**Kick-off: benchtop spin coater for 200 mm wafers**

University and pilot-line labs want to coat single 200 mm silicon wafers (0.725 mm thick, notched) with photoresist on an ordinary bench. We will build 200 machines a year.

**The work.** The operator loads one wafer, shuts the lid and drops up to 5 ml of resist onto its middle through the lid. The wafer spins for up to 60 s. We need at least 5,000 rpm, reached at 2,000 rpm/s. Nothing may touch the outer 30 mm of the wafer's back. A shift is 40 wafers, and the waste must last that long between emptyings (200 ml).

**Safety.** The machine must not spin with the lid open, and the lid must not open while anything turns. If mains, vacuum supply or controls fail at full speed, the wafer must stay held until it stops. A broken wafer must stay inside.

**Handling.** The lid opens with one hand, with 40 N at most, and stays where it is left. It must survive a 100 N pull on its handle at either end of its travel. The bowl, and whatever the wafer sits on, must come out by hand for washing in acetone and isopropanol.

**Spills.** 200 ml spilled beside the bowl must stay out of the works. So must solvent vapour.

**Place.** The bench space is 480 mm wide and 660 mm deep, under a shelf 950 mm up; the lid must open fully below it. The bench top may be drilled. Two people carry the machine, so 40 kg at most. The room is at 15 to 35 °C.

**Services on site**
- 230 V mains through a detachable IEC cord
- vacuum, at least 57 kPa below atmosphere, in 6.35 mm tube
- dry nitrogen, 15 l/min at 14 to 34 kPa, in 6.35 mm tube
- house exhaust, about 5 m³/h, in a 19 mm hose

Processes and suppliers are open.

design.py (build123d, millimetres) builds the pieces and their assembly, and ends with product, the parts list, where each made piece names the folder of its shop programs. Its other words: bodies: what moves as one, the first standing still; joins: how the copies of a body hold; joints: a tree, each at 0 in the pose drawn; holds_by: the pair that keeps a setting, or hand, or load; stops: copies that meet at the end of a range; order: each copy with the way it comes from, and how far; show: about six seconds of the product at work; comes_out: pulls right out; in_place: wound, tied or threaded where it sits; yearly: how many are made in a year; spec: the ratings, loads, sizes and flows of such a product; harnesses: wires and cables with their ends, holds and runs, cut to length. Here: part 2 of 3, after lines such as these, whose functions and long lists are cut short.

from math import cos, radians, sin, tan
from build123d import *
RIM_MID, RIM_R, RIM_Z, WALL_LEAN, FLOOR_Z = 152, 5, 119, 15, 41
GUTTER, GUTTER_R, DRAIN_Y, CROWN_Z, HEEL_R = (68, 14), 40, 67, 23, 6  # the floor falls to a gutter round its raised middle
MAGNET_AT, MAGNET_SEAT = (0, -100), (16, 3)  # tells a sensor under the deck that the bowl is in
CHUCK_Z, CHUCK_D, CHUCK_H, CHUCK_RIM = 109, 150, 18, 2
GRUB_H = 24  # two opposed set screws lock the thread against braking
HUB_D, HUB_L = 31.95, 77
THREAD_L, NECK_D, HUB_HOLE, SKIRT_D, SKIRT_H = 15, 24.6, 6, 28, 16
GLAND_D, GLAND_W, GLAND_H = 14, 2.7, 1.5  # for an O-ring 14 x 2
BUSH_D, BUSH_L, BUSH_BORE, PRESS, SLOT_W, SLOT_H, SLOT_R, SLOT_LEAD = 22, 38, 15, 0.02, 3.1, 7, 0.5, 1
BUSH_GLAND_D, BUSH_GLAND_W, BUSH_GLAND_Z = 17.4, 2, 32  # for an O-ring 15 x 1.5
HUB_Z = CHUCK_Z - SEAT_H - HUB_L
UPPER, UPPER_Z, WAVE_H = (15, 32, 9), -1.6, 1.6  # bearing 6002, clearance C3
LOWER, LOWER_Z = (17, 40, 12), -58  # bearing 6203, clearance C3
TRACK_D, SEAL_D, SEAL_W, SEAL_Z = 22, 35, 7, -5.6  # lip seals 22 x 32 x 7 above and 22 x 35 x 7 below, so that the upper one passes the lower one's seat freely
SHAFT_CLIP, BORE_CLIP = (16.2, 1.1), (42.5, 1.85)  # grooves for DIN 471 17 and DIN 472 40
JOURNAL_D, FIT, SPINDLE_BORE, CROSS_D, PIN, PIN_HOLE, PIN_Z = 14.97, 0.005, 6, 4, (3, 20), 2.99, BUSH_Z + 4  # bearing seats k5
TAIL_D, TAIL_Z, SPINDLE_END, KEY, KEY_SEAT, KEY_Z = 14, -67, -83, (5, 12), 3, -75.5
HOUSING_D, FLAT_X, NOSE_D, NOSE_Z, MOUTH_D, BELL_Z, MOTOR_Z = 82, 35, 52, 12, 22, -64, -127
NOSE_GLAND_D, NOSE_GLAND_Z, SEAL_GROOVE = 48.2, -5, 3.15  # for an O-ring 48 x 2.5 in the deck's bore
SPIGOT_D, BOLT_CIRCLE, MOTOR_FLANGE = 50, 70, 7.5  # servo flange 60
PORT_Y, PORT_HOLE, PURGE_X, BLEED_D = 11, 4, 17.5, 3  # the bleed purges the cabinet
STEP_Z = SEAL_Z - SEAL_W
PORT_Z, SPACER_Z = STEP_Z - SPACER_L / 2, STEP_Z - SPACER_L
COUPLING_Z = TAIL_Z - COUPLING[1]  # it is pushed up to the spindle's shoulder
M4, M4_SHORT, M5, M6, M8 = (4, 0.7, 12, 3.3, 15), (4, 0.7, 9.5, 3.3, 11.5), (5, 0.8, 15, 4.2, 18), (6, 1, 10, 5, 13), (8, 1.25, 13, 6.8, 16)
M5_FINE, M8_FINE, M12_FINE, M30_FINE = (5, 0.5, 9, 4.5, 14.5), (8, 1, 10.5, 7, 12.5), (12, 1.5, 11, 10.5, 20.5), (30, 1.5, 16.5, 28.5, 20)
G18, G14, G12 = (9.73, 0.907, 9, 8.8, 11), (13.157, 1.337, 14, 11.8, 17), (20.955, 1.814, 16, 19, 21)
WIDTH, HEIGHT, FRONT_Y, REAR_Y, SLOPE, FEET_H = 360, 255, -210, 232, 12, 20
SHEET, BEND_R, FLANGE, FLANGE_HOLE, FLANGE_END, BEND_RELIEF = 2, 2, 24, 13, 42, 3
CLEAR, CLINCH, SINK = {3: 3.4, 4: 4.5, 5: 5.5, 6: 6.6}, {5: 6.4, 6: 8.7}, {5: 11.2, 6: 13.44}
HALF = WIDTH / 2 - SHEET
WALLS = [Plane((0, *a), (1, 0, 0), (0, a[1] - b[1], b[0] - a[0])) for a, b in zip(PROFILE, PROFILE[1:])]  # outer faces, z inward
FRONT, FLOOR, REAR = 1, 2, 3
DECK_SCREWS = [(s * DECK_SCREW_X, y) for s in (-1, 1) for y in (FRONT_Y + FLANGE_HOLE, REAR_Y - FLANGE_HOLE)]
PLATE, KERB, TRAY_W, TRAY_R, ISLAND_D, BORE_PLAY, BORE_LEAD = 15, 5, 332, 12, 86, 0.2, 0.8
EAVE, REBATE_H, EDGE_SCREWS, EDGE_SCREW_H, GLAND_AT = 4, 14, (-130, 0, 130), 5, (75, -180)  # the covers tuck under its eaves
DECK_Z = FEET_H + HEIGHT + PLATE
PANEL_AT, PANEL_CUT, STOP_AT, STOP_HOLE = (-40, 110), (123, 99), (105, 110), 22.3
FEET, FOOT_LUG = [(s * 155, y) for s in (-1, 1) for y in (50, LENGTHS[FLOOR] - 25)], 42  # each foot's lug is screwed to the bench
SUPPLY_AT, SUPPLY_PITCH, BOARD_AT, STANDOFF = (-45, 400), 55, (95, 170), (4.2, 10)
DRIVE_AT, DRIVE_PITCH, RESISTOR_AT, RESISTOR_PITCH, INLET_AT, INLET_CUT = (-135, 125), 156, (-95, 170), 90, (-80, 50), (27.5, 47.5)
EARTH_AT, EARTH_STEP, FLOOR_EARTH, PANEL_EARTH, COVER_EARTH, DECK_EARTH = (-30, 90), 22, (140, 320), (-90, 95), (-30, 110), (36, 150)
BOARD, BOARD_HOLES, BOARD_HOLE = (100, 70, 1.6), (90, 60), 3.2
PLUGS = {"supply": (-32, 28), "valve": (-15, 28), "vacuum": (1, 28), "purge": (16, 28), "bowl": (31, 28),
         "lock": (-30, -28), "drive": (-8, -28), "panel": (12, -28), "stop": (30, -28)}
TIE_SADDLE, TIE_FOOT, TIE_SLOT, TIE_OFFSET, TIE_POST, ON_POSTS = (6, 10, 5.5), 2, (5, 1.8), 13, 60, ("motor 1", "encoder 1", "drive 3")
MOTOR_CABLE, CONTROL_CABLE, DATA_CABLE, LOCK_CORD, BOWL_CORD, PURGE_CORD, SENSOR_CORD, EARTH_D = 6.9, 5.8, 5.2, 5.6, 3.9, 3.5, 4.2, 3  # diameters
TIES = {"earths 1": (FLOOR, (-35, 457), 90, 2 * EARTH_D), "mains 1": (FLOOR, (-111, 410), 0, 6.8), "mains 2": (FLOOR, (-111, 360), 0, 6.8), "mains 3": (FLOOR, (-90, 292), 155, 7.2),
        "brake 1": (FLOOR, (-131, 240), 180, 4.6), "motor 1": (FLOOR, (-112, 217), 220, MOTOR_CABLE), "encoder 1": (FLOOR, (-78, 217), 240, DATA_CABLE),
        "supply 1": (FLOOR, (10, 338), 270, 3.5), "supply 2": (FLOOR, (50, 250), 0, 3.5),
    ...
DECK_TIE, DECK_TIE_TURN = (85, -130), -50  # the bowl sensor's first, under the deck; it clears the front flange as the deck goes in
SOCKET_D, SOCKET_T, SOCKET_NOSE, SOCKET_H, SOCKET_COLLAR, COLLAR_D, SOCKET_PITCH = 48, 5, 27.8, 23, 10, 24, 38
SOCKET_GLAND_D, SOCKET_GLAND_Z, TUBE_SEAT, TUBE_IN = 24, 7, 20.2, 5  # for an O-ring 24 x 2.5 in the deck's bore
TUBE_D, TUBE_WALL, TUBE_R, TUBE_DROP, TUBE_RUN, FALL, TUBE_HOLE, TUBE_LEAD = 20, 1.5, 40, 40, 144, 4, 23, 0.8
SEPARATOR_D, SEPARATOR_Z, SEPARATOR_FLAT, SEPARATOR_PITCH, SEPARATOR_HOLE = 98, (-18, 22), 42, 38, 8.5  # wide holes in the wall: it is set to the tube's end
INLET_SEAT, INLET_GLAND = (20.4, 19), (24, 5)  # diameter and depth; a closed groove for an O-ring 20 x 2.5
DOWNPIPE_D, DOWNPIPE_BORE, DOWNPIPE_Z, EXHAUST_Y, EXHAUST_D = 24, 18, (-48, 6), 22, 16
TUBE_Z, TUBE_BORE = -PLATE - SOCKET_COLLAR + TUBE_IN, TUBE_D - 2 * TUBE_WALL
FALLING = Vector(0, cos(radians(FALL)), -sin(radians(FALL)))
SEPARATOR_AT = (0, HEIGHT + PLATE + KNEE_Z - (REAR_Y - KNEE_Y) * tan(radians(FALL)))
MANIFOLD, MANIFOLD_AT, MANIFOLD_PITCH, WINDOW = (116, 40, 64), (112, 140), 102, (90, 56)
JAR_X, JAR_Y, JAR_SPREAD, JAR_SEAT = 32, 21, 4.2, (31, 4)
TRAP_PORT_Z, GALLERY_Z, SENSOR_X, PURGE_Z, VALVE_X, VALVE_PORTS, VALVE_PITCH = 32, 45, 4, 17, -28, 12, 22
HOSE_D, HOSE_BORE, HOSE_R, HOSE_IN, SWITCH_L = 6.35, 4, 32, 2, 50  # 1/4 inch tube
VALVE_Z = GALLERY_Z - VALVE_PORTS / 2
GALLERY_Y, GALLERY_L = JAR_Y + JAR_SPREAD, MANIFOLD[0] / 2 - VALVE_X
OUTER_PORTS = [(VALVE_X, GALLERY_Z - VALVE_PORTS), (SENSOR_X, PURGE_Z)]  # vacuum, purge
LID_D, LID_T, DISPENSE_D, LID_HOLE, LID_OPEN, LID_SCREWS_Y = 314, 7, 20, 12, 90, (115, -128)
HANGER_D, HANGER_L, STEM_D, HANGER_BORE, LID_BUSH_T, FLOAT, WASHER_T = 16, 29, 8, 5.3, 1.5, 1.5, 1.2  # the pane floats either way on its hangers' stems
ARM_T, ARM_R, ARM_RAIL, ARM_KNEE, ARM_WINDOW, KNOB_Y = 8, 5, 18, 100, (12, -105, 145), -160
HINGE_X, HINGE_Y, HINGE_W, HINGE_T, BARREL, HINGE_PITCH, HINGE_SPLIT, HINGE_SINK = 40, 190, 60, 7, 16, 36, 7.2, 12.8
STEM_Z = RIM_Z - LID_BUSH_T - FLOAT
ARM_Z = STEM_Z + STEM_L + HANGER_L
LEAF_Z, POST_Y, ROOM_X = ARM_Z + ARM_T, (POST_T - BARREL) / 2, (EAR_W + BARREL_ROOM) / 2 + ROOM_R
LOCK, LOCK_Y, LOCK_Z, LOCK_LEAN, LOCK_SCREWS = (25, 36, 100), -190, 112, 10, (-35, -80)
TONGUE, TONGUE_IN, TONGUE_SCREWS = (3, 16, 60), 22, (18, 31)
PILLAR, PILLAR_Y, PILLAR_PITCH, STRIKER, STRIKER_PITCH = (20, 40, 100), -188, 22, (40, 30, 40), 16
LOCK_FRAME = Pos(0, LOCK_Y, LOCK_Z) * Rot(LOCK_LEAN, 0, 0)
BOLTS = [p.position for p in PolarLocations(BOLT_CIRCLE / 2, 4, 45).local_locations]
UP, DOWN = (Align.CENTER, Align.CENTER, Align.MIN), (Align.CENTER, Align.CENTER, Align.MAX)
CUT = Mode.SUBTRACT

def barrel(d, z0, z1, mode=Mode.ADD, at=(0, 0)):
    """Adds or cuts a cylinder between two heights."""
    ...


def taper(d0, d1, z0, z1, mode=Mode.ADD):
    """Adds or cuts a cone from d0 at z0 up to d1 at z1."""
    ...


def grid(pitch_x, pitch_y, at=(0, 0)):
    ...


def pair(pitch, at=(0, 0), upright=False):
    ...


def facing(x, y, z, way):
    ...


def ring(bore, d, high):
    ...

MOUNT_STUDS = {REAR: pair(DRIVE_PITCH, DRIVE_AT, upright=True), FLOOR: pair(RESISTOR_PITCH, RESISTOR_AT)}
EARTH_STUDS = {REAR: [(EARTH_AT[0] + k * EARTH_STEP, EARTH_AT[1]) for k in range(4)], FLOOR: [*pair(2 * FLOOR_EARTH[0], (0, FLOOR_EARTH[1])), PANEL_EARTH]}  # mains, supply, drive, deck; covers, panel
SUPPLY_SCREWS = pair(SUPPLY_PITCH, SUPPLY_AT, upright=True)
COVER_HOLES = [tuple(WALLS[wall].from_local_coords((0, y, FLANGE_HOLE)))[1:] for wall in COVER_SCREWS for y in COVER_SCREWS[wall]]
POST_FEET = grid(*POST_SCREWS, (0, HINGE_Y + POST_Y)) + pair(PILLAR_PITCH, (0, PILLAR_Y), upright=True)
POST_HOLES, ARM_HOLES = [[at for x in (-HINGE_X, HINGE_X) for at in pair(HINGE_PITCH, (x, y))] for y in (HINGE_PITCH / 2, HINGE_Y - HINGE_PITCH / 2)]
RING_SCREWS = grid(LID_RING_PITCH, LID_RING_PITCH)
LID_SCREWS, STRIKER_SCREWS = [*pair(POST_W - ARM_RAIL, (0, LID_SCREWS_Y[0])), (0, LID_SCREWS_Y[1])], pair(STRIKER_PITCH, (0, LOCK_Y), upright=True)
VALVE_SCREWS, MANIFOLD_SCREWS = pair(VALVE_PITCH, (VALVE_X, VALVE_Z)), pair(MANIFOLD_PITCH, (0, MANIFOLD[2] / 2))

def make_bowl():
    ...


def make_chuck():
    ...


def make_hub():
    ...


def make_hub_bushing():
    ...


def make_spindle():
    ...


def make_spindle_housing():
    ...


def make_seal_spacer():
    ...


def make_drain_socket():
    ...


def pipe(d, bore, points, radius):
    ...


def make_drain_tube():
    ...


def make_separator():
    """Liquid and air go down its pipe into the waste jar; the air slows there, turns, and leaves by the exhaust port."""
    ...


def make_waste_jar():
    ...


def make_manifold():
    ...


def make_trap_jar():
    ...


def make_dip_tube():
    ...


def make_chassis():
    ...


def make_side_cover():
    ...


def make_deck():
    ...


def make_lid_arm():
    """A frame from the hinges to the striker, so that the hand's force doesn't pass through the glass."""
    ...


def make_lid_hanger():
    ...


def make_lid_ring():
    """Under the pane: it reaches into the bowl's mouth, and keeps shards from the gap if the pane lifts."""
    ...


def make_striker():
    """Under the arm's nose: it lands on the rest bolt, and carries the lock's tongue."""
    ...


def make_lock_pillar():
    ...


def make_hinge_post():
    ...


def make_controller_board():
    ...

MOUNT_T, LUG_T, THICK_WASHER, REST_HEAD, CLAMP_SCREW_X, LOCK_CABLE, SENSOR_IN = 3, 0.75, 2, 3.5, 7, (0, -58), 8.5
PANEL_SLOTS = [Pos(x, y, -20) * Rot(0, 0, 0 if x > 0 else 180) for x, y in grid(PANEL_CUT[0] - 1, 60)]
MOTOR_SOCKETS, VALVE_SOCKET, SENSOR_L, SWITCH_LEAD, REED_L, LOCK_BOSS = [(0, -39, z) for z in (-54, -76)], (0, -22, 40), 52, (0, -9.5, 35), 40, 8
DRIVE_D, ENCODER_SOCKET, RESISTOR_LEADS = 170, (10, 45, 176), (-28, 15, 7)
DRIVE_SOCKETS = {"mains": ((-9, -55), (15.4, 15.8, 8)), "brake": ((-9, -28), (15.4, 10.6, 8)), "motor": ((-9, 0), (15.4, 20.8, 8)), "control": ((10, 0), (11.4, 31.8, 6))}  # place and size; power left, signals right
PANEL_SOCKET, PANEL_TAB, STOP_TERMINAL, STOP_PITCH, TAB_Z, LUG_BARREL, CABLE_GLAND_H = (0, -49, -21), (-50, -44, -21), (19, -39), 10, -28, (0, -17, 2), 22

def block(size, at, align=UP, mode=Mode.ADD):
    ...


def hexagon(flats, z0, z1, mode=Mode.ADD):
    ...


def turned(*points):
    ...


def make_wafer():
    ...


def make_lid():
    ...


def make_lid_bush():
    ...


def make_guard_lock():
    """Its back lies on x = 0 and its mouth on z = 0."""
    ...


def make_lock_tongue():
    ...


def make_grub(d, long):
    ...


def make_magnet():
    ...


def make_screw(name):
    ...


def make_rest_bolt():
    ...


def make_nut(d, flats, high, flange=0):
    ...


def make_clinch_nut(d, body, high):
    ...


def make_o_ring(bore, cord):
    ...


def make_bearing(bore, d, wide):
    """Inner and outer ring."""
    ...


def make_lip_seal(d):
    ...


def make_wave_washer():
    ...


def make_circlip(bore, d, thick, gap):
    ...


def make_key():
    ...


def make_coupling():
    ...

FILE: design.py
def make_motor():
    with BuildPart() as motor:
        Box(60, 60, 83, align=DOWN)
        chamfer(motor.edges().filter_by(Axis.Z), 3.6)
        block((56, 56, 17), (0, 0, -100))
        barrel(SPIGOT_D, 0, 3)
        with Locations(*BOLTS):
            barrel(CLEAR[5], 0, -MOTOR_FLANGE, CUT)
        with Locations((0, 0, -MOTOR_FLANGE)), GridLocations(60, 60, 2, 2):  # open corners for the screws
            Box(21, 21, 100, align=DOWN, mode=CUT)
        with Locations(*[facing(*at, (0, 1, 0)) for at in MOTOR_SOCKETS]):  # M12 sockets: S-coded for power, A-coded for the encoder
            barrel(12, 0, 10)
        barrel(TAIL_D + 0.2, 3, -80, CUT)
    return motor.part


def make_motor_shaft():
    with BuildPart() as shaft:
        barrel(TAIL_D, -75, 30)
        block((KEY[0], KEY[0], 18), (-6.5, 0, 8.4))
    return shaft.part


def make_fitting(body=5):
    with BuildPart() as fitting:
        barrel(G18[0], -6, 0)
        hexagon(13, 0, body)
        barrel(11.8, body, body + 11.5)
        barrel(10, body + 11.5, body + 14)
        barrel(4.5, -6, body, CUT)
        barrel(HOSE_D, body - 5 + HOSE_IN, body + 14, CUT)
    return fitting.part


def make_hose(y, bend_x, x, z, stands_out):
    """From a port of the housing to one of the manifold."""
    start, end = Vector(FLAT_X + HOSE_IN, y, DECK_Z + PORT_Z), Vector(MANIFOLD_AT[0] + x, REAR_Y - stands_out - HOSE_IN, FEET_H + MANIFOLD_AT[1] + z)
    return pipe(HOSE_D, HOSE_BORE, [start, (bend_x, y, start.Z), end - (0, 70, 0), end], HOSE_R)


def make_hose_stub():
    with BuildPart() as stub:
        barrel(G12[0], -12, 0)
        hexagon(27, 0, 8)
        barrel(19.05, 8, 38)  # for a 3/4 inch hose
        with Locations((0, 0, 32)):
            Cone(10.2, 19.05 / 2, 6, align=UP)
        barrel(14, -12, 38, CUT)
    return stub.part


def make_gallery_plug():
    with BuildPart() as plug:
        barrel(G18[0], -7, 0)
        barrel(14, 0, 3)
        hexagon(5, -2, 3, CUT)
    return plug.part


def make_vacuum_valve():
    with BuildPart() as valve:
        Box(30, 26, 15, align=UP)
        barrel(14, 15, 18)
        block((22, 26, 30), (0, 0, 18))
        barrel(9, 48, 54)  # vent
        with Locations(facing(*VALVE_SOCKET, (0, 1, 0))):  # M8 socket
            barrel(8, 0, 10)
        with Locations(*pair(VALVE_PORTS, upright=True)):
            barrel(PORT_HOLE, 0, 6, CUT)
        block((PORT_HOLE, VALVE_PORTS + PORT_HOLE, PORT_HOLE), (0, 0, 6), mode=CUT)  # at rest it is open, so the wafer stays held without current; switched on, it shuts and vents the chuck; its plunger is left out
        with Locations(*pair(VALVE_PITCH)):
            barrel(CLEAR[4], 0, 15, CUT)
            barrel(8, 15, 48, CUT)
    return valve.part


def make_vacuum_sensor():
    with BuildPart() as sensor:
        barrel(G14[0], -12, 0)
        hexagon(22, 0, 10)
        barrel(22, 10, 38)
        barrel(12, 38, SENSOR_L)
        barrel(3.5, -12, 6, CUT)
    return sensor.part


def make_purge_switch():
    with BuildPart() as switch:
        barrel(G18[0], -7, 0)
        hexagon(19, 0, SWITCH_L)
        barrel(PORT_HOLE, -7, SWITCH_L, CUT)
        barrel(G18[0], SWITCH_L - 8, SWITCH_L, CUT)
    return switch.part


def make_servo_drive():
    with BuildPart() as drive:
        Box(40, 168, MOUNT_T, align=UP)
        Box(40, 143, DRIVE_D, align=UP)
        with GridLocations(5, 0, 7, 1):  # heat sink
            block((2.8, 168, 42), (0, 0, 5), mode=CUT)
        for at, size in DRIVE_SOCKETS.values():
            block(size, (*at, DRIVE_D), DOWN, CUT)
        block((8, 17, 6), ENCODER_SOCKET, DOWN)  # D-sub 9
        with Locations(*pair(DRIVE_PITCH, upright=True)):
            barrel(5, 0, MOUNT_T, CUT)
    return drive.part


def make_power_supply():
    with BuildPart() as supply:
        Box(78, 51, 28, align=UP)
        block((14, 51, 13), TERMINALS[2], mode=CUT)
        with Locations(*TERMINALS):
            barrel(5.3, 0, 2.5)
        with Locations((-7, 0, 0)), GridLocations(8, 8, 6, 4):
            barrel(5, 27, 28, CUT)
        with Locations(*pair(SUPPLY_PITCH)):
            barrel(3, 0, 3, CUT)
    return supply.part


def make_brake_resistor():
    with BuildPart() as resistor:
        Box(100, 30, MOUNT_T, align=UP)
        Box(75, 30, 13, align=UP)
        with Locations(*pair(RESISTOR_PITCH)):
            Hole(CLEAR[4] / 2)
    return resistor.part


def make_touch_panel():
    with BuildPart() as panel:
        Box(140, 116, 6, align=UP)
        fillet(panel.edges().filter_by(Axis.Z), 4)
        Box(PANEL_CUT[0] - 1, PANEL_CUT[1] - 1, 35, align=DOWN)
        block((95, 54, 1.5), (0, 0, 4.5), mode=CUT)
        block((20.2, 12, 11.4), PANEL_SOCKET, Align.CENTER, CUT)
        with Locations(PANEL_TAB):  # the earth tab is sunk, to pass the cut-out
            block((14, 12, 10), (0, -2, 0), Align.CENTER, CUT)
            Box(4.8, 8, 0.8)
        with Locations(*PANEL_SLOTS):  # keyholes for the clamps
            for size, at in (((4, 4.4, 4), (0, 0, 0)), ((4, 10.4, 4), (0, 0, 4)), ((2.4, 10.4, 8), (-3.2, 0, 0))):
                block(size, at, mode=CUT)
    return panel.part


def make_panel_clamp():
    with BuildPart() as clamp:
        for size, x in (((12, 10, 3.8), 6), ((2, 4, 3.8), -1), ((2, 10, 3.8), -3)):  # body, neck and hook
            block(size, (x, 0, 0))
        barrel(M4[0], 0, 3.8, CUT, (CLAMP_SCREW_X, 0))
    return clamp.part


def make_mains_inlet():
    with BuildPart() as inlet:
        Box(31, 51.5, 3, align=UP)
        fillet(inlet.edges().filter_by(Axis.Z), 2)
        Box(INLET_CUT[0] - 0.4, INLET_CUT[1] - 0.4, 24, align=DOWN)
        block((24.6, 16.6, 16.5), (0, -13.5, -13.5), mode=CUT)
        block((24, 8, 0.5), (0, 0.3, 2.5), mode=CUT)  # fuse drawer
        block((19.2, 13, 9), (0, 14, -6), mode=CUT)
        for x, y in ((-7, -15.5), (7, -15.5), (0, -11.5)):
            block((2, 4, 15), (x, y, -13.5))
        for x, y in INLET_TABS:
            block((0.8, 4.8, 8), (x, y, TAB_Z), Align.CENTER)
        with BuildSketch(Plane.XZ):  # snaps
            Polygon((-14.5, -2.1), (-13, -9), (13, -9), (14.5, -2.1), align=None)
        extrude(amount=4, both=True)
    return inlet.part


def make_stop_button():
    """Body, mushroom head and contact block."""
    with BuildPart() as head:
        barrel(40, 20, 39)
        fillet(head.faces().sort_by(Axis.Z)[-1].edges(), 9.5)
        barrel(18, 10, 20)
    with BuildPart() as contacts:
        block((29.5, 29.5, 6), (0, 0, -19))
        block((2 * STOP_TERMINAL[0], 2 * STOP_PITCH, 28), (0, 0, -47))
        with GridLocations(2 * STOP_TERMINAL[0], STOP_PITCH, 2, 2):  # the wires go in at the sides; their screws are turned from behind
            block((12, 4.5, 4.5), (0, 0, STOP_TERMINAL[1]), Align.CENTER, CUT)
        with GridLocations(2 * STOP_TERMINAL[0] - 10, STOP_PITCH, 2, 2):
            barrel(6.5, -47, -45, CUT)
    return turned((0, -13), (11, -13), (11, 0), (14.75, 0), (14.75, 11), (9.1, 11), (9.1, 5), (0, 5)), head.part, contacts.part


def make_earth_lug():
    with BuildPart() as lug:
        barrel(8, 0, LUG_T)
        block((3.3, 6, LUG_T), (0, -5, 0))
        block((4.3, 10, 4.3), (0, -12, 0))
        barrel(4.3, 0, LUG_T, CUT)
    return lug.part


def make_tie_mount():
    """The bundle lies along y on its saddle; the tie passes under it."""
    with BuildPart() as mount:
        with BuildSketch(), Locations((TIE_OFFSET / 2, 0)):
            SlotCenterToCenter(TIE_OFFSET, TIE_SADDLE[1])
        extrude(amount=TIE_FOOT)
        block(TIE_SADDLE, (TIE_OFFSET, 0, 0))
        block((TIE_SADDLE[0], *TIE_SLOT), (TIE_OFFSET, 0, TIE_FOOT), mode=CUT)
        Hole(CLEAR[4] / 2)
    return mount.part


def make_tie_post():
    with BuildPart() as post:
        hexagon(7, 0, TIE_POST)
        barrel(M4[0], TIE_POST, TIE_POST + 8)
        barrel(M4[0], 0, 10, CUT)
    return post.part


def make_tie_nut():
    with BuildPart() as nut:
        hexagon(7, 0, 3.2)
        taper(6.6, 5.6, 3.2, 5)
        Hole(M4[0] / 2)
    return nut.part


def make_cable_gland():
    with BuildPart() as gland:
        barrel(M12_FINE[0], -8, CABLE_GLAND_H)
        hexagon(15, 0, 3.5)
        barrel(16.8, 5.5, CABLE_GLAND_H)
        chamfer(gland.faces().sort_by(Axis.Z)[-1].edges(), 2)
        Hole(LOCK_CORD / 2)  # tightened on the cable
    return gland.part


def make_foot():
    with BuildPart() as foot:
        with BuildSketch(), Locations((FOOT_LUG / 2, 0)):
            SlotCenterToCenter(FOOT_LUG, 25)
        extrude(amount=4)
        barrel(CLEAR[6], 0, 4, CUT, (FOOT_LUG, 0))
        barrel(16, 4, 6)
        hexagon(12, 6, 11)
        barrel(6, 11, 36)
    return foot.part


def make_hinge_leaf(side, x0, x1):
    """A leaf toward +y or -y, with its barrel from x0 to x1 along the pin; its back lies on z = 0."""
    inner = BARREL / 2 + 0.3
    with BuildPart() as leaf:
        block((HINGE_W, HINGE_W / 2 - inner, HINGE_T), (0, side * (HINGE_W / 2 + inner) / 2, 0))
        block((x1 - x0, inner, HINGE_T), ((x0 + x1) / 2, side * inner / 2, 0))
        with Locations(facing(0, 0, BARREL / 2, (1, 0, 0))):
            barrel(BARREL, x0, x1)
            barrel(8 if side > 0 else 8.04, x0, HINGE_W / 2, Mode.ADD if side > 0 else CUT)
        with Locations(*[(x, y, HINGE_T) for x, y in pair(HINGE_PITCH, (0, side * HINGE_PITCH / 2))]):
            CounterSinkHole(6.4 / 2, HINGE_SINK / 2, counter_sink_angle=90)
    return leaf.part


def make_knob():
    with BuildPart() as knob:
        with Locations((0, 0, 8)):
            Sphere(10)
        split(bisect_by=Plane.XY)
        barrel(5, 0, 7.5, CUT)
    return knob.part


# Places in the product
TERMINALS = [(32, 7.6 * k, 15) for k in range(-2, 3)]  # the supply's live, neutral, earth, minus and plus
INLET_TABS = [(-4, 17.5), (4, 17.5), (0, -11.5)]  # switched live, switched neutral and earth
FLIP, ON_DECK, ON_FEET = Rot(180, 0, 0), Pos(0, 0, DECK_Z), Pos(0, 0, FEET_H)
PIN_AT = Vector(0, HINGE_Y, DECK_Z + LEAF_Z + BARREL / 2)
OPENED = Pos(PIN_AT) * Rot(-LID_OPEN, 0, 0) * Pos(-PIN_AT) * ON_DECK
ON_POST, ON_HUB = ON_DECK * Pos(0, HINGE_Y), ON_DECK * Pos(0, 0, HUB_Z)
ON_MANIFOLD, ON_SEPARATOR = [ON_FEET * Pos(x, REAR_Y + y, z) for (x, z), y in ((MANIFOLD_AT, 0), (SEPARATOR_AT, SEPARATOR_FLAT))]


def on_wall(wall, at, z=SHEET):
    return ON_FEET * WALLS[wall].location * Pos(*at, z)


def on_manifold(x, z, y=0):
    """A port of the manifold; inward at y = 0, else outward."""
    return ON_MANIFOLD * Pos(x, y, z) * Rot(-90 if y else 90, 0, 0)


AT_PANEL, AT_STOP = on_wall(FRONT, PANEL_AT, 0) * FLIP, on_wall(FRONT, STOP_AT, 0) * FLIP
AT_INLET, AT_DRIVE, AT_RESISTOR = on_wall(REAR, INLET_AT, 0) * Rot(0, 180, 0), on_wall(REAR, DRIVE_AT), on_wall(FLOOR, RESISTOR_AT)
MOUNTS, EARTHS = [[on_wall(wall, at) for wall in studs for at in studs[wall]] for studs in (MOUNT_STUDS, EARTH_STUDS)]
EARTHS += [*[ON_FEET * Plane((-s * HALF, *COVER_EARTH), (0, s, 0), (s, 0, 0)).location for s in (1, -1)], ON_DECK * Pos(*DECK_EARTH, -PLATE) * FLIP]
LUGS = [seat * Rot(0, 0, 180 * (k == 4)) for k, seat in enumerate(EARTHS, 1)]  # the deck's wire leaves the rear wall upward
TIE_SEATS = {name: on_wall(wall, at) * Rot(0, 0, turn) for name, (wall, at, turn, _) in TIES.items()}
AT_TIES = {name: seat * Pos(0, 0, TIE_POST * (name in ON_POSTS)) for name, seat in TIE_SEATS.items()} | {"bowl 1": ON_DECK * Pos(*DECK_TIE, -PLATE) * FLIP * Rot(0, 0, DECK_TIE_TURN)}
AT_SUPPLY, AT_BOARD, AT_MOTOR = on_wall(FLOOR, SUPPLY_AT) * Rot(0, 0, -90), on_wall(FLOOR, BOARD_AT, STANDOFF[1]), ON_DECK * Pos(0, 0, MOTOR_Z)
AT_VALVE, AT_SENSOR, AT_SWITCH = on_manifold(VALVE_X, VALVE_Z), on_manifold(SENSOR_X, GALLERY_Z), on_manifold(SENSOR_X, PURGE_Z)
AT_LOCK, AT_TONGUE, AT_BOWL_SENSOR = ON_DECK * LOCK_FRAME * Pos(PILLAR[0] / 2, 0), OPENED * LOCK_FRAME * Pos(STRIKER[0] / 2, 0), ON_DECK * Pos(*MAGNET_AT, SENSOR_IN - PLATE)
# Motor, deck, hinge, lid, lock, knob and set screws go in with thread-locking compound; those in PP at 1 N m at most
SCREWS = {"Cabinet screw": "ISO7380 M5x12", "Cover screw": "ISO7380 M5x8", "Corner screw": "ISO7380 M5x25", "Deck screw": "ISO10642 M5x30", "Motor screw": "ISO4762 M5x20",
          "Lid screw": "ISO7380 M5x50", "Knob screw": "ISO7380 M5x14", "Striker screw": "ISO7380 M5x16", "Tongue screw": "ISO7380 M4x10", "Lock screw": "ISO7380 M4x35",
          "Hinge screw": "ISO10642 M6x14", "Ring screw": "ISO7380 M5x16", "Panel screw": "ISO4762 M4x20", "Separator screw": "ISO7380 M5x16", "Socket screw": "ISO4762 M4x12", "Valve screw": "ISO4762 M4x25",
          "Board screw": "ISO7380 M3x8", "Supply screw": "ISO7380 M3x4"}

if __name__ == "__main__":
    screw = {name: make_screw(size) for name, size in SCREWS.items()}
    clinch_nut, foot_nut, lock_nut, nut = make_clinch_nut(5, 8.7, 2), make_clinch_nut(6, 11, 4), make_nut(6, 10, 5.2), make_nut(4, 7, 4.6, 10)
    cover, fitting, foot, grub, hanger, bush = make_side_cover(), make_fitting(), make_foot(), make_grub(4, 8), make_lid_hanger(), make_lid_bush()
    stud, standoff, washer, wide_washer = Cylinder(2, 10, align=UP), ring(3, *STANDOFF), ring(5.3, 15, WASHER_T), ring(5.3, 15, THICK_WASHER)
    upper, lower, stop, lug, clamp = make_bearing(*UPPER), make_bearing(*LOWER), make_stop_button(), make_earth_lug(), make_panel_clamp()
    fixed_leaf, moving_leaf = make_hinge_leaf(1, -HINGE_W / 2, HINGE_SPLIT), make_hinge_leaf(-1, HINGE_SPLIT + 0.2, HINGE_W / 2)
    tie_mount, tie_nut, tie_post, deck_stud = make_tie_mount(), make_tie_nut(), make_tie_post(), make_grub(4, 16)
    flange_holes = [ON_FEET * facing(s * HALF, y, z, (s, 0, 0)) for s in (-1, 1) for y, z in COVER_HOLES]
    lid_holes = [OPENED * Pos(x, y, STEM_Z) for x, y in LID_SCREWS]
    ring_holes = [OPENED * Pos(x, y, RIM_Z + LID_T) for x, y in RING_SCREWS]
    separator_holes = [on_wall(REAR, at) for at in pair(SEPARATOR_PITCH, SEPARATOR_AT)]
    assembly = Compound(children=[
        ON_FEET * make_chassis(),  # Chassis-1
        *[ON_FEET * Plane.YZ.offset(x).location * cover for x in (-WIDTH / 2, HALF)],  # Side cover
        ON_DECK * make_deck(),  # Deck-1
        ON_DECK * make_bowl(),  # Bowl-1
        ON_DECK * Pos(*MAGNET_AT, MAGNET_SEAT[1]) * FLIP * make_magnet(),  # Bowl magnet-1
        AT_BOWL_SENSOR * Cylinder(M8_FINE[0] / 2, REED_L, align=DOWN),  # Bowl sensor-1
        ON_DECK * Pos(*MAGNET_AT, -PLATE) * FLIP * make_nut(8, 13, 4),  # Sensor nut-1
        ON_DECK * Pos(0, 0, CHUCK_Z) * make_wafer(),  # Wafer-1
        ON_DECK * Pos(0, 0, CHUCK_Z) * make_chuck(),  # Chuck-1
        *[ON_DECK * facing(s * (HUB_D / 2 + 8), 0, CHUCK_Z - GRUB_H, (s, 0, 0)) * grub for s in (-1, 1)],  # Chuck set screw
        ON_HUB * make_hub(),  # Hub-1
        ON_HUB * Pos(0, 0, SKIRT_H) * make_hub_bushing(),  # Hub bushing-1
        ON_HUB * Pos(0, 0, HUB_L - GLAND_H / 2) * make_o_ring(GLAND_D, 2),  # Chuck O-ring-1
        ON_HUB * Pos(0, 0, SKIRT_H + BUSH_GLAND_Z) * make_o_ring(BUSH_BORE, 1.5),  # Hub O-ring-1
        ON_DECK * make_spindle(),  # Spindle-1
        ON_DECK * facing(-PIN[1] / 2, 0, PIN_Z, (1, 0, 0)) * Cylinder(PIN[0] / 2, PIN[1], align=UP),  # Drive pin-1
        ON_DECK * Pos(KEY_SEAT - TAIL_D / 2, 0, KEY_Z) * Rot(0, -90, 0) * make_key(),  # Key-1
        ON_DECK * make_spindle_housing(),  # Spindle housing-1
        ON_DECK * Pos(0, 0, NOSE_GLAND_Z) * make_o_ring(48, 2.5),  # Nose O-ring-1
        ON_DECK * Pos(0, 0, UPPER_Z + UPPER[2]) * make_wave_washer(),  # Wave washer-1
        ON_DECK * Pos(0, 0, UPPER_Z) * upper[0],  # Upper bearing inner ring-1
        ON_DECK * Pos(0, 0, UPPER_Z) * upper[1],  # Upper bearing outer ring-1
        ON_DECK * Pos(0, 0, LOWER_Z) * lower[0],  # Lower bearing inner ring-1
        ON_DECK * Pos(0, 0, LOWER_Z) * lower[1],  # Lower bearing outer ring-1
        ON_DECK * Pos(0, 0, SPACER_Z) * make_seal_spacer(),  # Seal spacer-1
        ON_DECK * Pos(0, 0, STEP_Z) * make_lip_seal(UPPER[1]),  # Upper lip seal-1
        ON_DECK * Pos(0, 0, SPACER_Z) * FLIP * make_lip_seal(SEAL_D),  # Lower lip seal-1
        ON_DECK * Pos(0, 0, LOWER_Z - 1) * make_circlip(SHAFT_CLIP[0], 20.8, 1, 3.3),  # Shaft circlip-1
        ON_DECK * Pos(0, 0, LOWER_Z - 1.75) * make_circlip(34.7, BORE_CLIP[0], 1.75, 7),  # Bore circlip-1
        ON_DECK * Pos(0, 0, COUPLING_Z) * make_coupling(),  # Coupling-1
        AT_MOTOR * make_motor(),  # Motor-1
        AT_MOTOR * make_motor_shaft(),  # Motor shaft-1
        *[AT_MOTOR * Pos(p.X, p.Y, -MOTOR_FLANGE) * FLIP * screw["Motor screw"] for p in BOLTS],  # Motor screw
        *[ON_DECK * place * screw["Deck screw"] for place in [*[Pos(p.X, p.Y, KERB) for p in BOLTS], *[Pos(x, y, -PLATE) * FLIP for x, y in POST_FEET]]],  # Deck screw
        ON_DECK * Pos(0, DRAIN_Y, -PLATE) * make_drain_socket(),  # Drain socket-1
        ON_DECK * Pos(0, DRAIN_Y, TUBE_Z) * make_drain_tube(),  # Drain tube-1
        *[ON_DECK * Pos(x, y, -PLATE - SOCKET_T) * FLIP * screw["Socket screw"] for x, y in pair(SOCKET_PITCH, (0, DRAIN_Y))],  # Socket screw
        ON_DECK * Pos(0, DRAIN_Y, SOCKET_GLAND_Z - PLATE) * make_o_ring(SOCKET_GLAND_D, 2.5),  # Socket O-ring-1
        ON_SEPARATOR * Pos(0, -SEPARATOR_FLAT) * facing(*FALLING * (INLET_GLAND[1] + SEAL_GROOVE / 2), FALLING) * make_o_ring(TUBE_D, 2.5),  # Drain O-ring-1
        ON_SEPARATOR * make_separator(),  # Separator-1
        ON_SEPARATOR * Pos(0, 0, SEPARATOR_Z[0]) * make_waste_jar(),  # Waste jar-1
        ON_SEPARATOR * Pos(0, EXHAUST_Y, SEPARATOR_Z[1]) * make_hose_stub(),  # Hose stub-1
        *[hole * wide_washer for hole in separator_holes],  # Separator washer
        *[hole * Pos(0, 0, THICK_WASHER) * screw["Separator screw"] for hole in separator_holes],  # Separator screw
        ON_MANIFOLD * make_manifold(),  # Manifold-1
        ON_MANIFOLD * Pos(JAR_X, JAR_Y - JAR_SPREAD, M30_FINE[4]) * make_dip_tube(),  # Dip tube-1
        ON_MANIFOLD * Pos(JAR_X, JAR_Y, 1) * make_o_ring(27, 2),  # Jar O-ring-1
        ON_MANIFOLD * Pos(JAR_X, JAR_Y) * make_trap_jar(),  # Trap jar-1
        ON_MANIFOLD * facing(MANIFOLD[0] / 2, GALLERY_Y, GALLERY_Z, (1, 0, 0)) * make_gallery_plug(),  # Gallery plug-1
        AT_VALVE * make_vacuum_valve(),  # Vacuum valve-1
        *[AT_VALVE * Pos(x, y, 15) * screw["Valve screw"] for x, y in pair(VALVE_PITCH)],  # Valve screw
        AT_SENSOR * make_vacuum_sensor(),  # Vacuum sensor-1
        AT_SWITCH * make_purge_switch(),  # Purge switch-1
        *[ON_DECK * facing(FLAT_X, y, PORT_Z, (1, 0, 0)) * fitting for y in (-PORT_Y, PORT_Y)],  # Fitting
        *[place * fitting for place in (on_manifold(JAR_X, TRAP_PORT_Z), AT_SWITCH * Pos(0, 0, SWITCH_L), on_manifold(*OUTER_PORTS[1], MANIFOLD[1]))],  # Fitting
        on_manifold(*OUTER_PORTS[0], MANIFOLD[1]) * make_fitting(18),  # Check valve-1
        make_hose(-PORT_Y, 148, JAR_X, TRAP_PORT_Z, 0),  # Vacuum hose-1
        make_hose(PORT_Y, 112, SENSOR_X, PURGE_Z, SWITCH_L),  # Purge hose-1
        ON_POST * make_hinge_post(),  # Hinge post-1
        ON_DECK * make_lock_pillar(),  # Lock pillar-1
        AT_LOCK * make_guard_lock(),  # Guard lock-1
        *[AT_LOCK * facing(LOCK[0], 0, z, (1, 0, 0)) * screw["Lock screw"] for z in LOCK_SCREWS],  # Lock screw
        ON_DECK * Pos(0, LOCK_Y, ARM_Z - STRIKER[2] - REST_HEAD) * make_rest_bolt(),  # Rest bolt-1
        ON_DECK * Pos(0, LOCK_Y, KERB + PILLAR[2]) * make_nut(5, 8, 4.7),  # Rest nut-1
        ON_DECK * Pos(*GLAND_AT, KERB) * make_cable_gland(),  # Cable gland-1
        *[ON_POST * Pos(x, 0, LEAF_Z) * fixed_leaf for x in (-HINGE_X, HINGE_X)],  # Fixed leaf
        *[OPENED * Pos(x, HINGE_Y, LEAF_Z) * moving_leaf for x in (-HINGE_X, HINGE_X)],  # Moving leaf
        *[base * Pos(x, y, LEAF_Z + HINGE_T + (SINK[6] - HINGE_SINK) / 2) * screw["Hinge screw"] for base, places in ((ON_POST, POST_HOLES), (OPENED, ARM_HOLES)) for x, y in places],  # Hinge screw
        OPENED * Pos(0, 0, ARM_Z) * make_lid_arm(),  # Lid arm-1
        OPENED * Pos(0, 0, RIM_Z) * make_lid(),  # Lid-1
        OPENED * Pos(0, 0, RIM_Z) * make_lid_ring(),  # Lid ring-1
        *[hole * hanger for hole in lid_holes],  # Lid hanger
        *[hole * Pos(0, 0, RIM_Z - STEM_Z) * side * bush for side in (Pos(), Pos(0, 0, LID_T) * FLIP) for hole in lid_holes],  # Lid bush
        *[hole * FLIP * bush for hole in ring_holes],  # Lid bush
        *[hole * FLIP * washer for hole in lid_holes],  # Lid washer
        *[hole * Pos(0, 0, LID_BUSH_T) * washer for hole in ring_holes],  # Lid washer
        *[hole * Pos(0, 0, -WASHER_T) * FLIP * screw["Lid screw"] for hole in lid_holes],  # Lid screw
        *[hole * Pos(0, 0, LID_BUSH_T + WASHER_T) * screw["Ring screw"] for hole in ring_holes],  # Ring screw

        OPENED * Pos(0, KNOB_Y, LEAF_Z) * make_knob(),  # Knob-1
        OPENED * Pos(0, KNOB_Y, ARM_Z) * FLIP * screw["Knob screw"],  # Knob screw-1
        OPENED * make_striker(),  # Striker-1
        *[OPENED * Pos(x, y, LEAF_Z) * screw["Striker screw"] for x, y in STRIKER_SCREWS],  # Striker screw
        AT_TONGUE * make_lock_tongue(),  # Lock tongue-1
        *[AT_TONGUE * facing(TONGUE[0], 0, z, (1, 0, 0)) * screw["Tongue screw"] for z in TONGUE_SCREWS],  # Tongue screw
        *[hole * Pos(0, 0, -SHEET) * FLIP * clinch_nut for hole in flange_holes],  # Clinch nut
        *[ON_DECK * Pos(x, y, -PLATE - SHEET) * FLIP * clinch_nut for x, y in DECK_SCREWS],  # Clinch nut
        *[hole * Pos(0, 0, SHEET) * screw["Cover screw"] for hole in flange_holes],  # Cover screw
        *[ON_DECK * Pos(*at, KERB) * screw["Corner screw"] for at in DECK_SCREWS],  # Corner screw
        *[ON_DECK * facing(s * WIDTH / 2, y, EDGE_SCREW_H - PLATE, (s, 0, 0)) * screw["Cabinet screw"] for s in (-1, 1) for y in EDGE_SCREWS],  # Cabinet screw
        *[on_manifold(x, z) * Pos(0, 0, SHEET) * screw["Cabinet screw"] for x, z in MANIFOLD_SCREWS],  # Cabinet screw
        *[on_wall(FLOOR, at) * foot_nut for at in FEET],  # Foot clinch nut
        *[on_wall(FLOOR, at, -FEET_H) * Rot(0, 0, 0 if at[0] > 0 else 180) * foot for at in FEET],  # Foot
        *[on_wall(FLOOR, at, 0) * FLIP * lock_nut for at in FEET],  # Foot lock nut
        *[seat * Pos(0, 0, -SHEET) * stud for seat in [*MOUNTS, *EARTHS[:-1], *TIE_SEATS.values()]],  # Stud
        *[seat * Pos(0, 0, 8) * deck_stud for seat in (EARTHS[-1], AT_TIES["bowl 1"])],  # Deck stud
        *[seat * Pos(0, 0, z) * nut for seats, z in ((MOUNTS, MOUNT_T), (EARTHS, LUG_T)) for seat in seats],  # Nut
        *[seat * lug for seat in LUGS],  # Earth lug
        *[TIE_SEATS[name] * tie_post for name in ON_POSTS],  # Tie post
        *[seat * tie_mount for seat in AT_TIES.values()],  # Tie mount
        *[seat * Pos(0, 0, TIE_FOOT) * tie_nut for seat in AT_TIES.values()],  # Tie nut
        AT_RESISTOR * make_brake_resistor(),  # Brake resistor-1
        AT_DRIVE * make_servo_drive(),  # Servo drive-1
        AT_SUPPLY * make_power_supply(),  # Power supply-1
        *[on_wall(FLOOR, at, 0) * FLIP * screw["Supply screw"] for at in SUPPLY_SCREWS],  # Supply screw
        AT_BOARD * make_controller_board(),  # Controller board-1
        *[on_wall(FLOOR, at, 0) * standoff for at in grid(*BOARD_HOLES, BOARD_AT)],  # Standoff
        *[AT_BOARD * Pos(x, y, BOARD[2]) * screw["Board screw"] for x, y in grid(*BOARD_HOLES)],  # Board screw
        AT_PANEL * make_touch_panel(),  # Touch panel-1
        AT_PANEL * Pos(0, 0, 4.5) * Box(94.8, 53.8, 1.2, align=UP),  # Touch screen-1
        *[AT_PANEL * slot * clamp for slot in PANEL_SLOTS],  # Panel clamp
        *[AT_PANEL * slot * Pos(CLAMP_SCREW_X, 0, -SHEET) * FLIP * screw["Panel screw"] for slot in PANEL_SLOTS],  # Panel screw
        AT_INLET * make_mains_inlet(),  # Mains inlet-1
        AT_INLET * Pos(0, 14, 1) * Rot(0, -9, 0) * Box(17, 12.6, 7),  # Mains rocker-1
        AT_STOP * stop[0],  # Stop button body-1
        AT_STOP * stop[1],  # Stop button head-1
        AT_STOP * stop[2],  # Stop button contacts-1
        AT_STOP * Pos(0, 0, -SHEET - 6) * ring(22, 29, 6),  # Stop button nut-1
    ])


def copies(name, last, first=1):
    return [f"{name}-{k}" for k in range(first, last + 1)]


def made(name, material, finish):
    return {name: {"folder": name.lower().replace(" ", "_"), "material": material, "finish": finish}}


def bought(name, material, finish, grams, *threads, **more):
    """threads: (male, diameter, pitch, z from, z to), and x, y if off the axis."""
    listed = [{"male": male, "d": d, "pitch": pitch, "from": [*(at or (0, 0)), z0], "to": [*(at or (0, 0)), z1]} for male, d, pitch, z0, z1, *at in threads]
    return {"bought": name, "material": material, "finish": finish, "grams": grams, **({"threads": listed} if listed else {}), **more}


def put(*names, way=(0, 0, 1), travel=30):
    return {"put": [name if name[-1].isdigit() or name[0] == "@" else name + "-1" for name in names], "from": list(way), "travel": travel}


def reach(names, *path):
    return {"put": names, "path": [list(move) for move in path]}


def end(place, at, way):
    """A point and a direction of a unit, from its own coordinates into the product's."""
    point = (place * Pos(at)).position
    return point, (place * Pos(at) * Pos(way)).position - point


def tie_parts(part, names, first=1):
    return [f"{part}-{k}" for k, name in enumerate(AT_TIES, first) if name in names]


def fit_mounts(names, way):
    return [put(*tie_parts(part, names), way=way) for part in ("Tie mount", "Tie nut")]


def socket(unit, by, place, at, out, row=(1, 0, 0), **more):
    """A harness's end on a bought unit, in the unit's own coordinates."""
    point, way = end(place, at, out)
    return {"on": unit + "-1", "by": by, "at": list(point), "out": list(way), "row": list(end(place, at, row)[1]), **more}


def on_board(plug, **more):
    return {"board": "Controller board-1", "ref": f"J{list(PLUGS).index(plug) + 1}", **more}


def on_drive(name, by):
    return socket("Servo drive", by, AT_DRIVE, (*DRIVE_SOCKETS[name][0], DRIVE_D), Z, Y, keyed="coding keys")


def on_supply(terminals):
    pins = {str(k): list(end(AT_SUPPLY, at, X)[0]) for k, at in enumerate(terminals, 1)}
    return socket("Power supply", "fork M3", AT_SUPPLY, (Vector(terminals[0]) + terminals[-1]) / 2, X, Z, pins=pins)


def on_lug(k):
    point, way = end(LUGS[k - 1], LUG_BARREL, -Y)
    return {"on": f"Stud-{len(MOUNTS) + k}" if k < len(LUGS) else "Deck stud-1", "drawn": f"Earth lug-{k}", "by": "ring M4", "at": list(point), "out": list(way)}


def tie(name, beyond=0):
    """The middle of the bundle on a tie mount's saddle, or so far past it."""
    at, along = end(AT_TIES[name], (TIE_OFFSET, beyond, TIE_SADDLE[2] + (TIES[name][3] if name in TIES else BOWL_CORD) / 2), Y)
    return {"at": list(at), "along": list(along)}


def harness(name, after, ends, *runs, cover=None, **conductors):
    holds = {stop: HOLDS[stop] for run in runs for stop in run if isinstance(stop, str) and stop not in ends}
    return {"name": name, "after": after, "ends": ends, "holds": holds, "runs": [{"via": run, "cover": cover} if cover else run for run in runs], **conductors}


def bond(name, after, start, finish, *way):
    return harness(name + " earth", after, {"chassis": start, "part": finish}, ["chassis", *way, "part"], wires=[["PE", "chassis.1", "part.1", EARTH_WIRE, 0]])


def cable(kind, d, start, finish, nets, colours, amps, pins=None):
    """Its cores go from pin 1 on to the same pins, or to those given; amps: of the nets that carry more than a signal."""
    cores = [[net, str(k + 1), str(pins[k] if pins else k + 1), colour, amps.get(net, SIGNAL)] for k, (net, colour) in enumerate(zip(nets.split(), colours.split()))]
    return {"kind": kind, "d": d, "from": start, "to": finish, "cores": cores}


def stripped(size, whole):
    """A screened cable whose jacket and screen end short of the board; its cores go on into the plug."""
    return {"cables": [whole], "wires": [[net, "board." + pin, "strip." + pin, f"{size} {colour}", amps] for net, pin, _, colour, amps in whole["cores"] if net != "SCREEN"]}


X, Y, Z = Vector(1, 0, 0), Vector(0, 1, 0), Vector(0, 0, 1)
FACE = -WALLS[FRONT].z_dir
MOTOR, HINGE = "AC servo motor with encoder, flange 60, 230 V 400 W, 1.27 N m, 3000 rpm rated, 6000 rpm top", "torque hinge 60 x 60, 4 N m"
PANEL, INLET = "touch panel 4.3 inch for hook clamps, cut-out 123 x 99, RS-485, 24 V 3 W", "IEC C14 inlet with two-pole switch and fuse T4 A, 250 V, snap-in"
STOP = "emergency stop switch 22 mm, twist release, 2 NC, 3 A"
EARTH_WIRE, SIGNAL, FIRST_TIE_STUD = "1.5 mm2 flex green-yellow", 0.02, len(MOUNTS + EARTHS)
TOP_OPEN, DECK_ON = "Nut-11", "Nut-8"  # the chassis is wired from above; what comes with the deck, through the open sides
TIES_ON = {wall: {name for name, (on, *_) in TIES.items() if on == wall} for wall in (REAR, FRONT, FLOOR)}
HOLDS = {name: {"tie": f"Tie mount-{k}", **tie(name)} for k, name in enumerate(AT_TIES, 1)}
HOLDS["gland"] = {"by": "Cable gland-1", "at": [*GLAND_AT, DECK_Z + KERB + CABLE_GLAND_H - 5], "along": [0, 0, 1]}

product = {
    "name": "Spin coater for 200 mm wafers",
    "yearly": 200,
    "pieces": {
        **made("Bowl", "PP", "#ecebe6 plastic"), **made("Chuck", "aluminium 6061-T6", "dark grey anodised aluminium"),
        **made("Hub", "stainless steel 316L", "brushed stainless"), **made("Hub bushing", "stainless steel 420", "stainless"),
        **made("Spindle", "stainless steel 440C", "stainless"), **made("Spindle housing", "aluminium 6061-T6", "aluminium"),
        **made("Seal spacer", "aluminium 6061-T6", "aluminium"), **made("Manifold", "aluminium 6061-T6", "aluminium"),
        **made("Dip tube", "stainless steel 316L", "stainless"), **made("Drain socket", "stainless steel 316L", "stainless"),
        **made("Drain tube", "stainless steel 316L", "stainless"), **made("Separator", "PP", "#ecebe6 plastic"),
        **made("Chassis", "stainless steel 304", "stainless"), **made("Side cover", "stainless steel 304", "stainless"),
        **made("Deck", "aluminium 6061-T6", "aluminium"), **made("Lid arm", "aluminium 6061-T6", "aluminium"),
        **made("Lid hanger", "aluminium 6061-T6", "aluminium"), **made("Hinge post", "aluminium 6061-T6", "aluminium"),
        **made("Striker", "aluminium 6061-T6", "aluminium"), **made("Lock pillar", "aluminium 6061-T6", "aluminium"),
        **made("Lid ring", "PP", "#ecebe6 plastic"), **made("Trap jar", "PP", "#ecebe6 plastic"), **made("Waste jar", "PP", "#ecebe6 plastic"),
        **made("Controller board", "FR4", "green plastic"),
        "Wafer": bought("coated silicon wafer 200 x 0.725, notched", "silicon", "#7d8ba3 paint", 53, prop=True),
        **{name: {"bought": size, "finish": "stainless"} for name, size in SCREWS.items()},
        **{name: {"bought": size, "finish": "stainless"} for name, size in {
            "Clinch nut": "CLINCH M5", "Foot clinch nut": "CLINCH M6", "Foot lock nut": "ISO4032 M6", "Stud": "STUD M4x10", "Deck stud": "ISO4026 M4x16",
            "Standoff": "STANDOFF M3x10", "Chuck set screw": "ISO4026 M4x8", "Sensor nut": "ISO4035 M8x1", "Rest bolt": "ISO4017 M5x20", "Rest nut": "ISO4032 M5", "Tie nut": "ISO10511 M4"}.items()},
        "Nut": bought("serrated flange nut M4, class 8, zinc plated", "steel, class 8", "zinc steel", 1.5, (False, *M4[:2], 0, 4.6)),
        "Separator washer": bought("thick washer DIN 7349 M5, 5.3 x 15 x 2", "stainless steel 304", "stainless", 2.4),
        **{f"{name} bearing {race} ring": {"bought": size} for name, size in (("Upper", "BEARING 6002"), ("Lower", "BEARING 6203")) for race in ("inner", "outer")},
        **{name + " O-ring": {"bought": "ORING " + size, "material": "rubber FFKM"} for name, size in (("Chuck", "14x2"), ("Hub", "15x1.5"), ("Nose", "48x2.5"), ("Socket", "24x2.5"), ("Drain", "20x2.5"), ("Jar", "27x2"))},
        **{name + " lip seal": bought(f"PTFE lip seal {TRACK_D} x {d} x {SEAL_W} in a stainless case, dry running, 15 m/s", "PTFE", "grey plastic", 10) for name, d in (("Upper", UPPER[1]), ("Lower", SEAL_D))},
        "Drive pin": bought("hardened dowel pin 3 m6 x 20, stainless C1, ISO 8734", "stainless steel 420", "stainless", 1.1),
        "Wave washer": bought("wave spring washer for bearing 6201, 31.6 x 26.4 x 0.4, 50 N", "spring steel", "bright steel", 0.7, flexible=True),
        "Shaft circlip": bought("circlip DIN 471 17 x 1", "spring steel", "blackened steel", 0.8, flexible=True),
        "Bore circlip": bought("circlip DIN 472 40 x 1.75", "spring steel", "blackened steel", 4.7, flexible=True),
        "Key": bought("parallel key DIN6885 A 5 x 5 x 12, steel C45", "steel C45", "steel", 2),
        "Coupling": bought("bellows coupling 10 N m, 40 x 44, bore 14, keyed clamp hubs", "aluminium", "aluminium", 94),
        "Motor": bought(MOTOR, "aluminium and steel", "black paint", 1131), "Motor shaft": bought(MOTOR, "steel C45", "steel", 169),
        "Fitting": bought("push-in fitting G1/8 with seal, 6.35 mm tube, straight", "stainless steel 316", "stainless", 14, (True, *G18[:2], 0, -6)),
        **{name + " hose": bought("polyethylene tube 6.35 x 4", "LDPE", "white plastic", 5, flexible=True, tube=HOSE_D) for name in ("Vacuum", "Purge")},
        "Hose stub": bought("hose tail G1/2 with seal, 19.05 mm, PP", "PP", "white plastic", 9, (True, *G12[:2], 0, -12)),
        "Gallery plug": bought("screw plug G1/8 with seal", "stainless steel 316", "stainless", 6, (True, *G18[:2], 0, -7)),
        "Check valve": bought("push-in check valve G1/8 with seal, for vacuum, 6.35 mm tube, flow toward the tube", "stainless steel 316", "stainless", 24, (True, *G18[:2], 0, -6)),  # it keeps the chuck's vacuum if the pump stops; its poppet is left out
        "Vacuum valve": bought("solenoid valve 3/2 for vacuum, normally open, direct acting, flanged with seals, 24 V 4 W, M8 plug", "stainless steel 316", "black plastic", 130),
        "Vacuum sensor": bought("pressure transmitter G1/4, 0 to 1 bar absolute, 4-20 mA, M12", "stainless steel", "stainless", 64, (True, *G14[:2], 0, -12)),
        "Purge switch": bought("gas flow switch G1/8, 15 l/min, reed contact 24 V, moulded cable", "stainless steel 316", "stainless", 90, (True, *G18[:2], 0, -7), (False, *G18[:2], SWITCH_L, SWITCH_L - 8)),
        "Bowl sensor": bought("reed safety sensor M8 x 40, 2 NO, 24 V, 10 mm, moulded cable", "stainless steel 316", "stainless", 12, (True, *M8_FINE[:2], 0, -35)),
        "Bowl magnet": bought("screw-in magnet M8 x 10 for a reed safety sensor, in a stainless case", "stainless steel 316", "stainless", 3.5, (True, *M8[:2], 0, -10)),
        "Guard lock": bought("safety door switch 36 x 100, locking 500 N by a spring, 24 V 4 W to release, key release, 2 NC for shut and locked, moulded PUR cable, IP67", "PA6-GF30", "black plastic", 190),
        "Lock tongue": bought("straight tongue 16 x 3 for a safety door switch, door radius 300 or more", "stainless steel", "stainless", 20),
        "Lid": bought("laminated safety glass, 2 x 3 toughened, 314 x 7, drilled, edges ground", "glass", "clear", 1250),
        "Lid bush": bought("nylon shoulder washer M8, 8.3 x 11.8 x 3, flange 17 x 1.5", "PA6", "white plastic", 0.5),  # no metal touches the glass
        "Cable gland": {"bought": "GLAND M12", "finish": "grey plastic"},
        "Fixed leaf": bought(HINGE, "zinc", "black paint", 125), "Moving leaf": bought(HINGE, "zinc", "black paint", 83),
        "Knob": bought("ball knob with brass insert DIN 319 E20, M5, black", "bakelite", "black plastic", 7, (False, *M5[:2], 0, 7.5)),
        "Lid washer": bought("large washer ISO 7093 M5, 5.3 x 15 x 1.2", "stainless steel 316", "stainless", 1.5),
        "Foot": bought("levelling foot M6 x 25 with a swivel base and bolt-down lug, 50 kg", "stainless steel 304", "stainless", 55, (True, 6, 1, 11, 36)),
        "Earth lug": bought("ring terminal M4, 1.5 mm2", "copper, tinned", "tin", 0.6),
        "Tie mount": bought("screw-on saddle mount M4 for ties to 4.8 wide, 23 x 10 x 5.5", "PA6 V0", "white plastic", 0.6),
        "Tie post": bought("hexagon standoff M4 x 60, male-female, 7 across flats, brass", "brass", "nickel", 21, (False, *M4[:2], 0, 10), (True, *M4[:2], TIE_POST, TIE_POST + 8)),
        "Servo drive": bought("servo drive 0.4 kW, 230 V, 2.8 A, 40 x 168 x 170", "aluminium", "dark grey plastic", 1000),  # with two safe-torque-off inputs and a standstill contact
        "Brake resistor": bought("aluminium-housed brake resistor 100 ohm 60 W with thermal fuse, 100 x 30 x 13", "aluminium", "aluminium", 80),
        "Power supply": bought("enclosed power supply 24 V 25 W, 1.1 A, 78 x 51 x 28", "aluminium", "aluminium", 160, *[(False, 3, 0.5, 0, 2, *at) for at in pair(SUPPLY_PITCH)]),
        "Touch panel": bought(PANEL, "PC-ABS V0", "dark grey plastic", 339),
        "Panel clamp": bought("hook clamp for a touch panel, M4", "zinc", "zinc steel", 3, (False, *M4[:2], 0, 3.8, CLAMP_SCREW_X, 0)),
        "Touch screen": bought(PANEL, "glass", "black glass", 21),
        "Mains inlet": bought(INLET, "PA6", "black plastic", 28), "Mains rocker": bought(INLET, "PC", "red plastic", 1.5),
        "Stop button body": bought(STOP, "PA6", "yellow plastic", 14, (True, 22, 1.5, -13, -0.5)), "Stop button head": bought(STOP, "PA6", "red plastic", 14),
        "Stop button contacts": bought(STOP, "PA6", "grey plastic", 28), "Stop button nut": bought(STOP, "PA6", "grey plastic", 4, (False, 22, 1.5, 0, 6)),
    },
    "bodies": {
        "frame": ["Chassis-1"],
        "spindle": ["Spindle-1", "Drive pin-1", "Key-1", "Shaft circlip-1", "Upper bearing inner ring-1", "Lower bearing inner ring-1", "Coupling-1", "Motor shaft-1"],
        "chuck": ["Hub-1", "Hub bushing-1", "Chuck-1", "Hub O-ring-1", "Chuck O-ring-1", *copies("Chuck set screw", 2), "Wafer-1"],  # the wafer lies loose, and only the vacuum makes it one with the chuck
        "lid": ["Lid arm-1", "Lid-1", "Knob-1", "Knob screw-1", "Striker-1", "Lock tongue-1", *copies("Moving leaf", 2), *copies("Hinge screw", 8, 5), *copies("Striker screw", 2),
                *copies("Tongue screw", 2), *copies("Lid bush", 10), "Lid ring-1", *copies("Ring screw", 4), *copies("Lid washer", 7, 4), *[copy for part in ("hanger", "washer", "screw") for copy in copies("Lid " + part, 3)]],
        "stop button": ["Stop button head-1"],
        "rocker": ["Mains rocker-1"],
    },
    "joins": [
        # the clinch parts are of the hardened grade for stainless sheet
        *[[name, "Chassis-1", "press"] for name in copies("Clinch nut", 16) + copies("Foot clinch nut", 4) + copies("Stud", 11) + copies("Standoff", 4)],
        ["Stud-12", "Side cover-1", "press"], ["Stud-13", "Side cover-2", "press"], *[[f"Stud-{FIRST_TIE_STUD + k}", "Chassis-1", "press"] for k in range(len(TIES))],
        *[[name, "Spindle-1", "press"] for name in ("Drive pin-1", "Upper bearing inner ring-1", "Lower bearing inner ring-1")],  # the pin crosses the vacuum bore, and has sealing compound too
        *[[name, "Spindle housing-1", "press"] for name in ("Upper lip seal-1", "Lower lip seal-1")],
        ["Hub bushing-1", "Hub-1", "press"],
        ["Drain tube-1", "Drain socket-1", "weld"],  # TIG fillet, purged inside
        ["Coupling-1", "Spindle-1", "clamp"], ["Coupling-1", "Motor shaft-1", "clamp"],
        ["Mains inlet-1", "Chassis-1", "snap"], ["Touch screen-1", "Touch panel-1", "glue"], ["Bowl-1", "Deck-1", "rests"],
        ["Wafer-1", "Chuck-1", "rests"],  # in a spin the vacuum draws it down
    ],
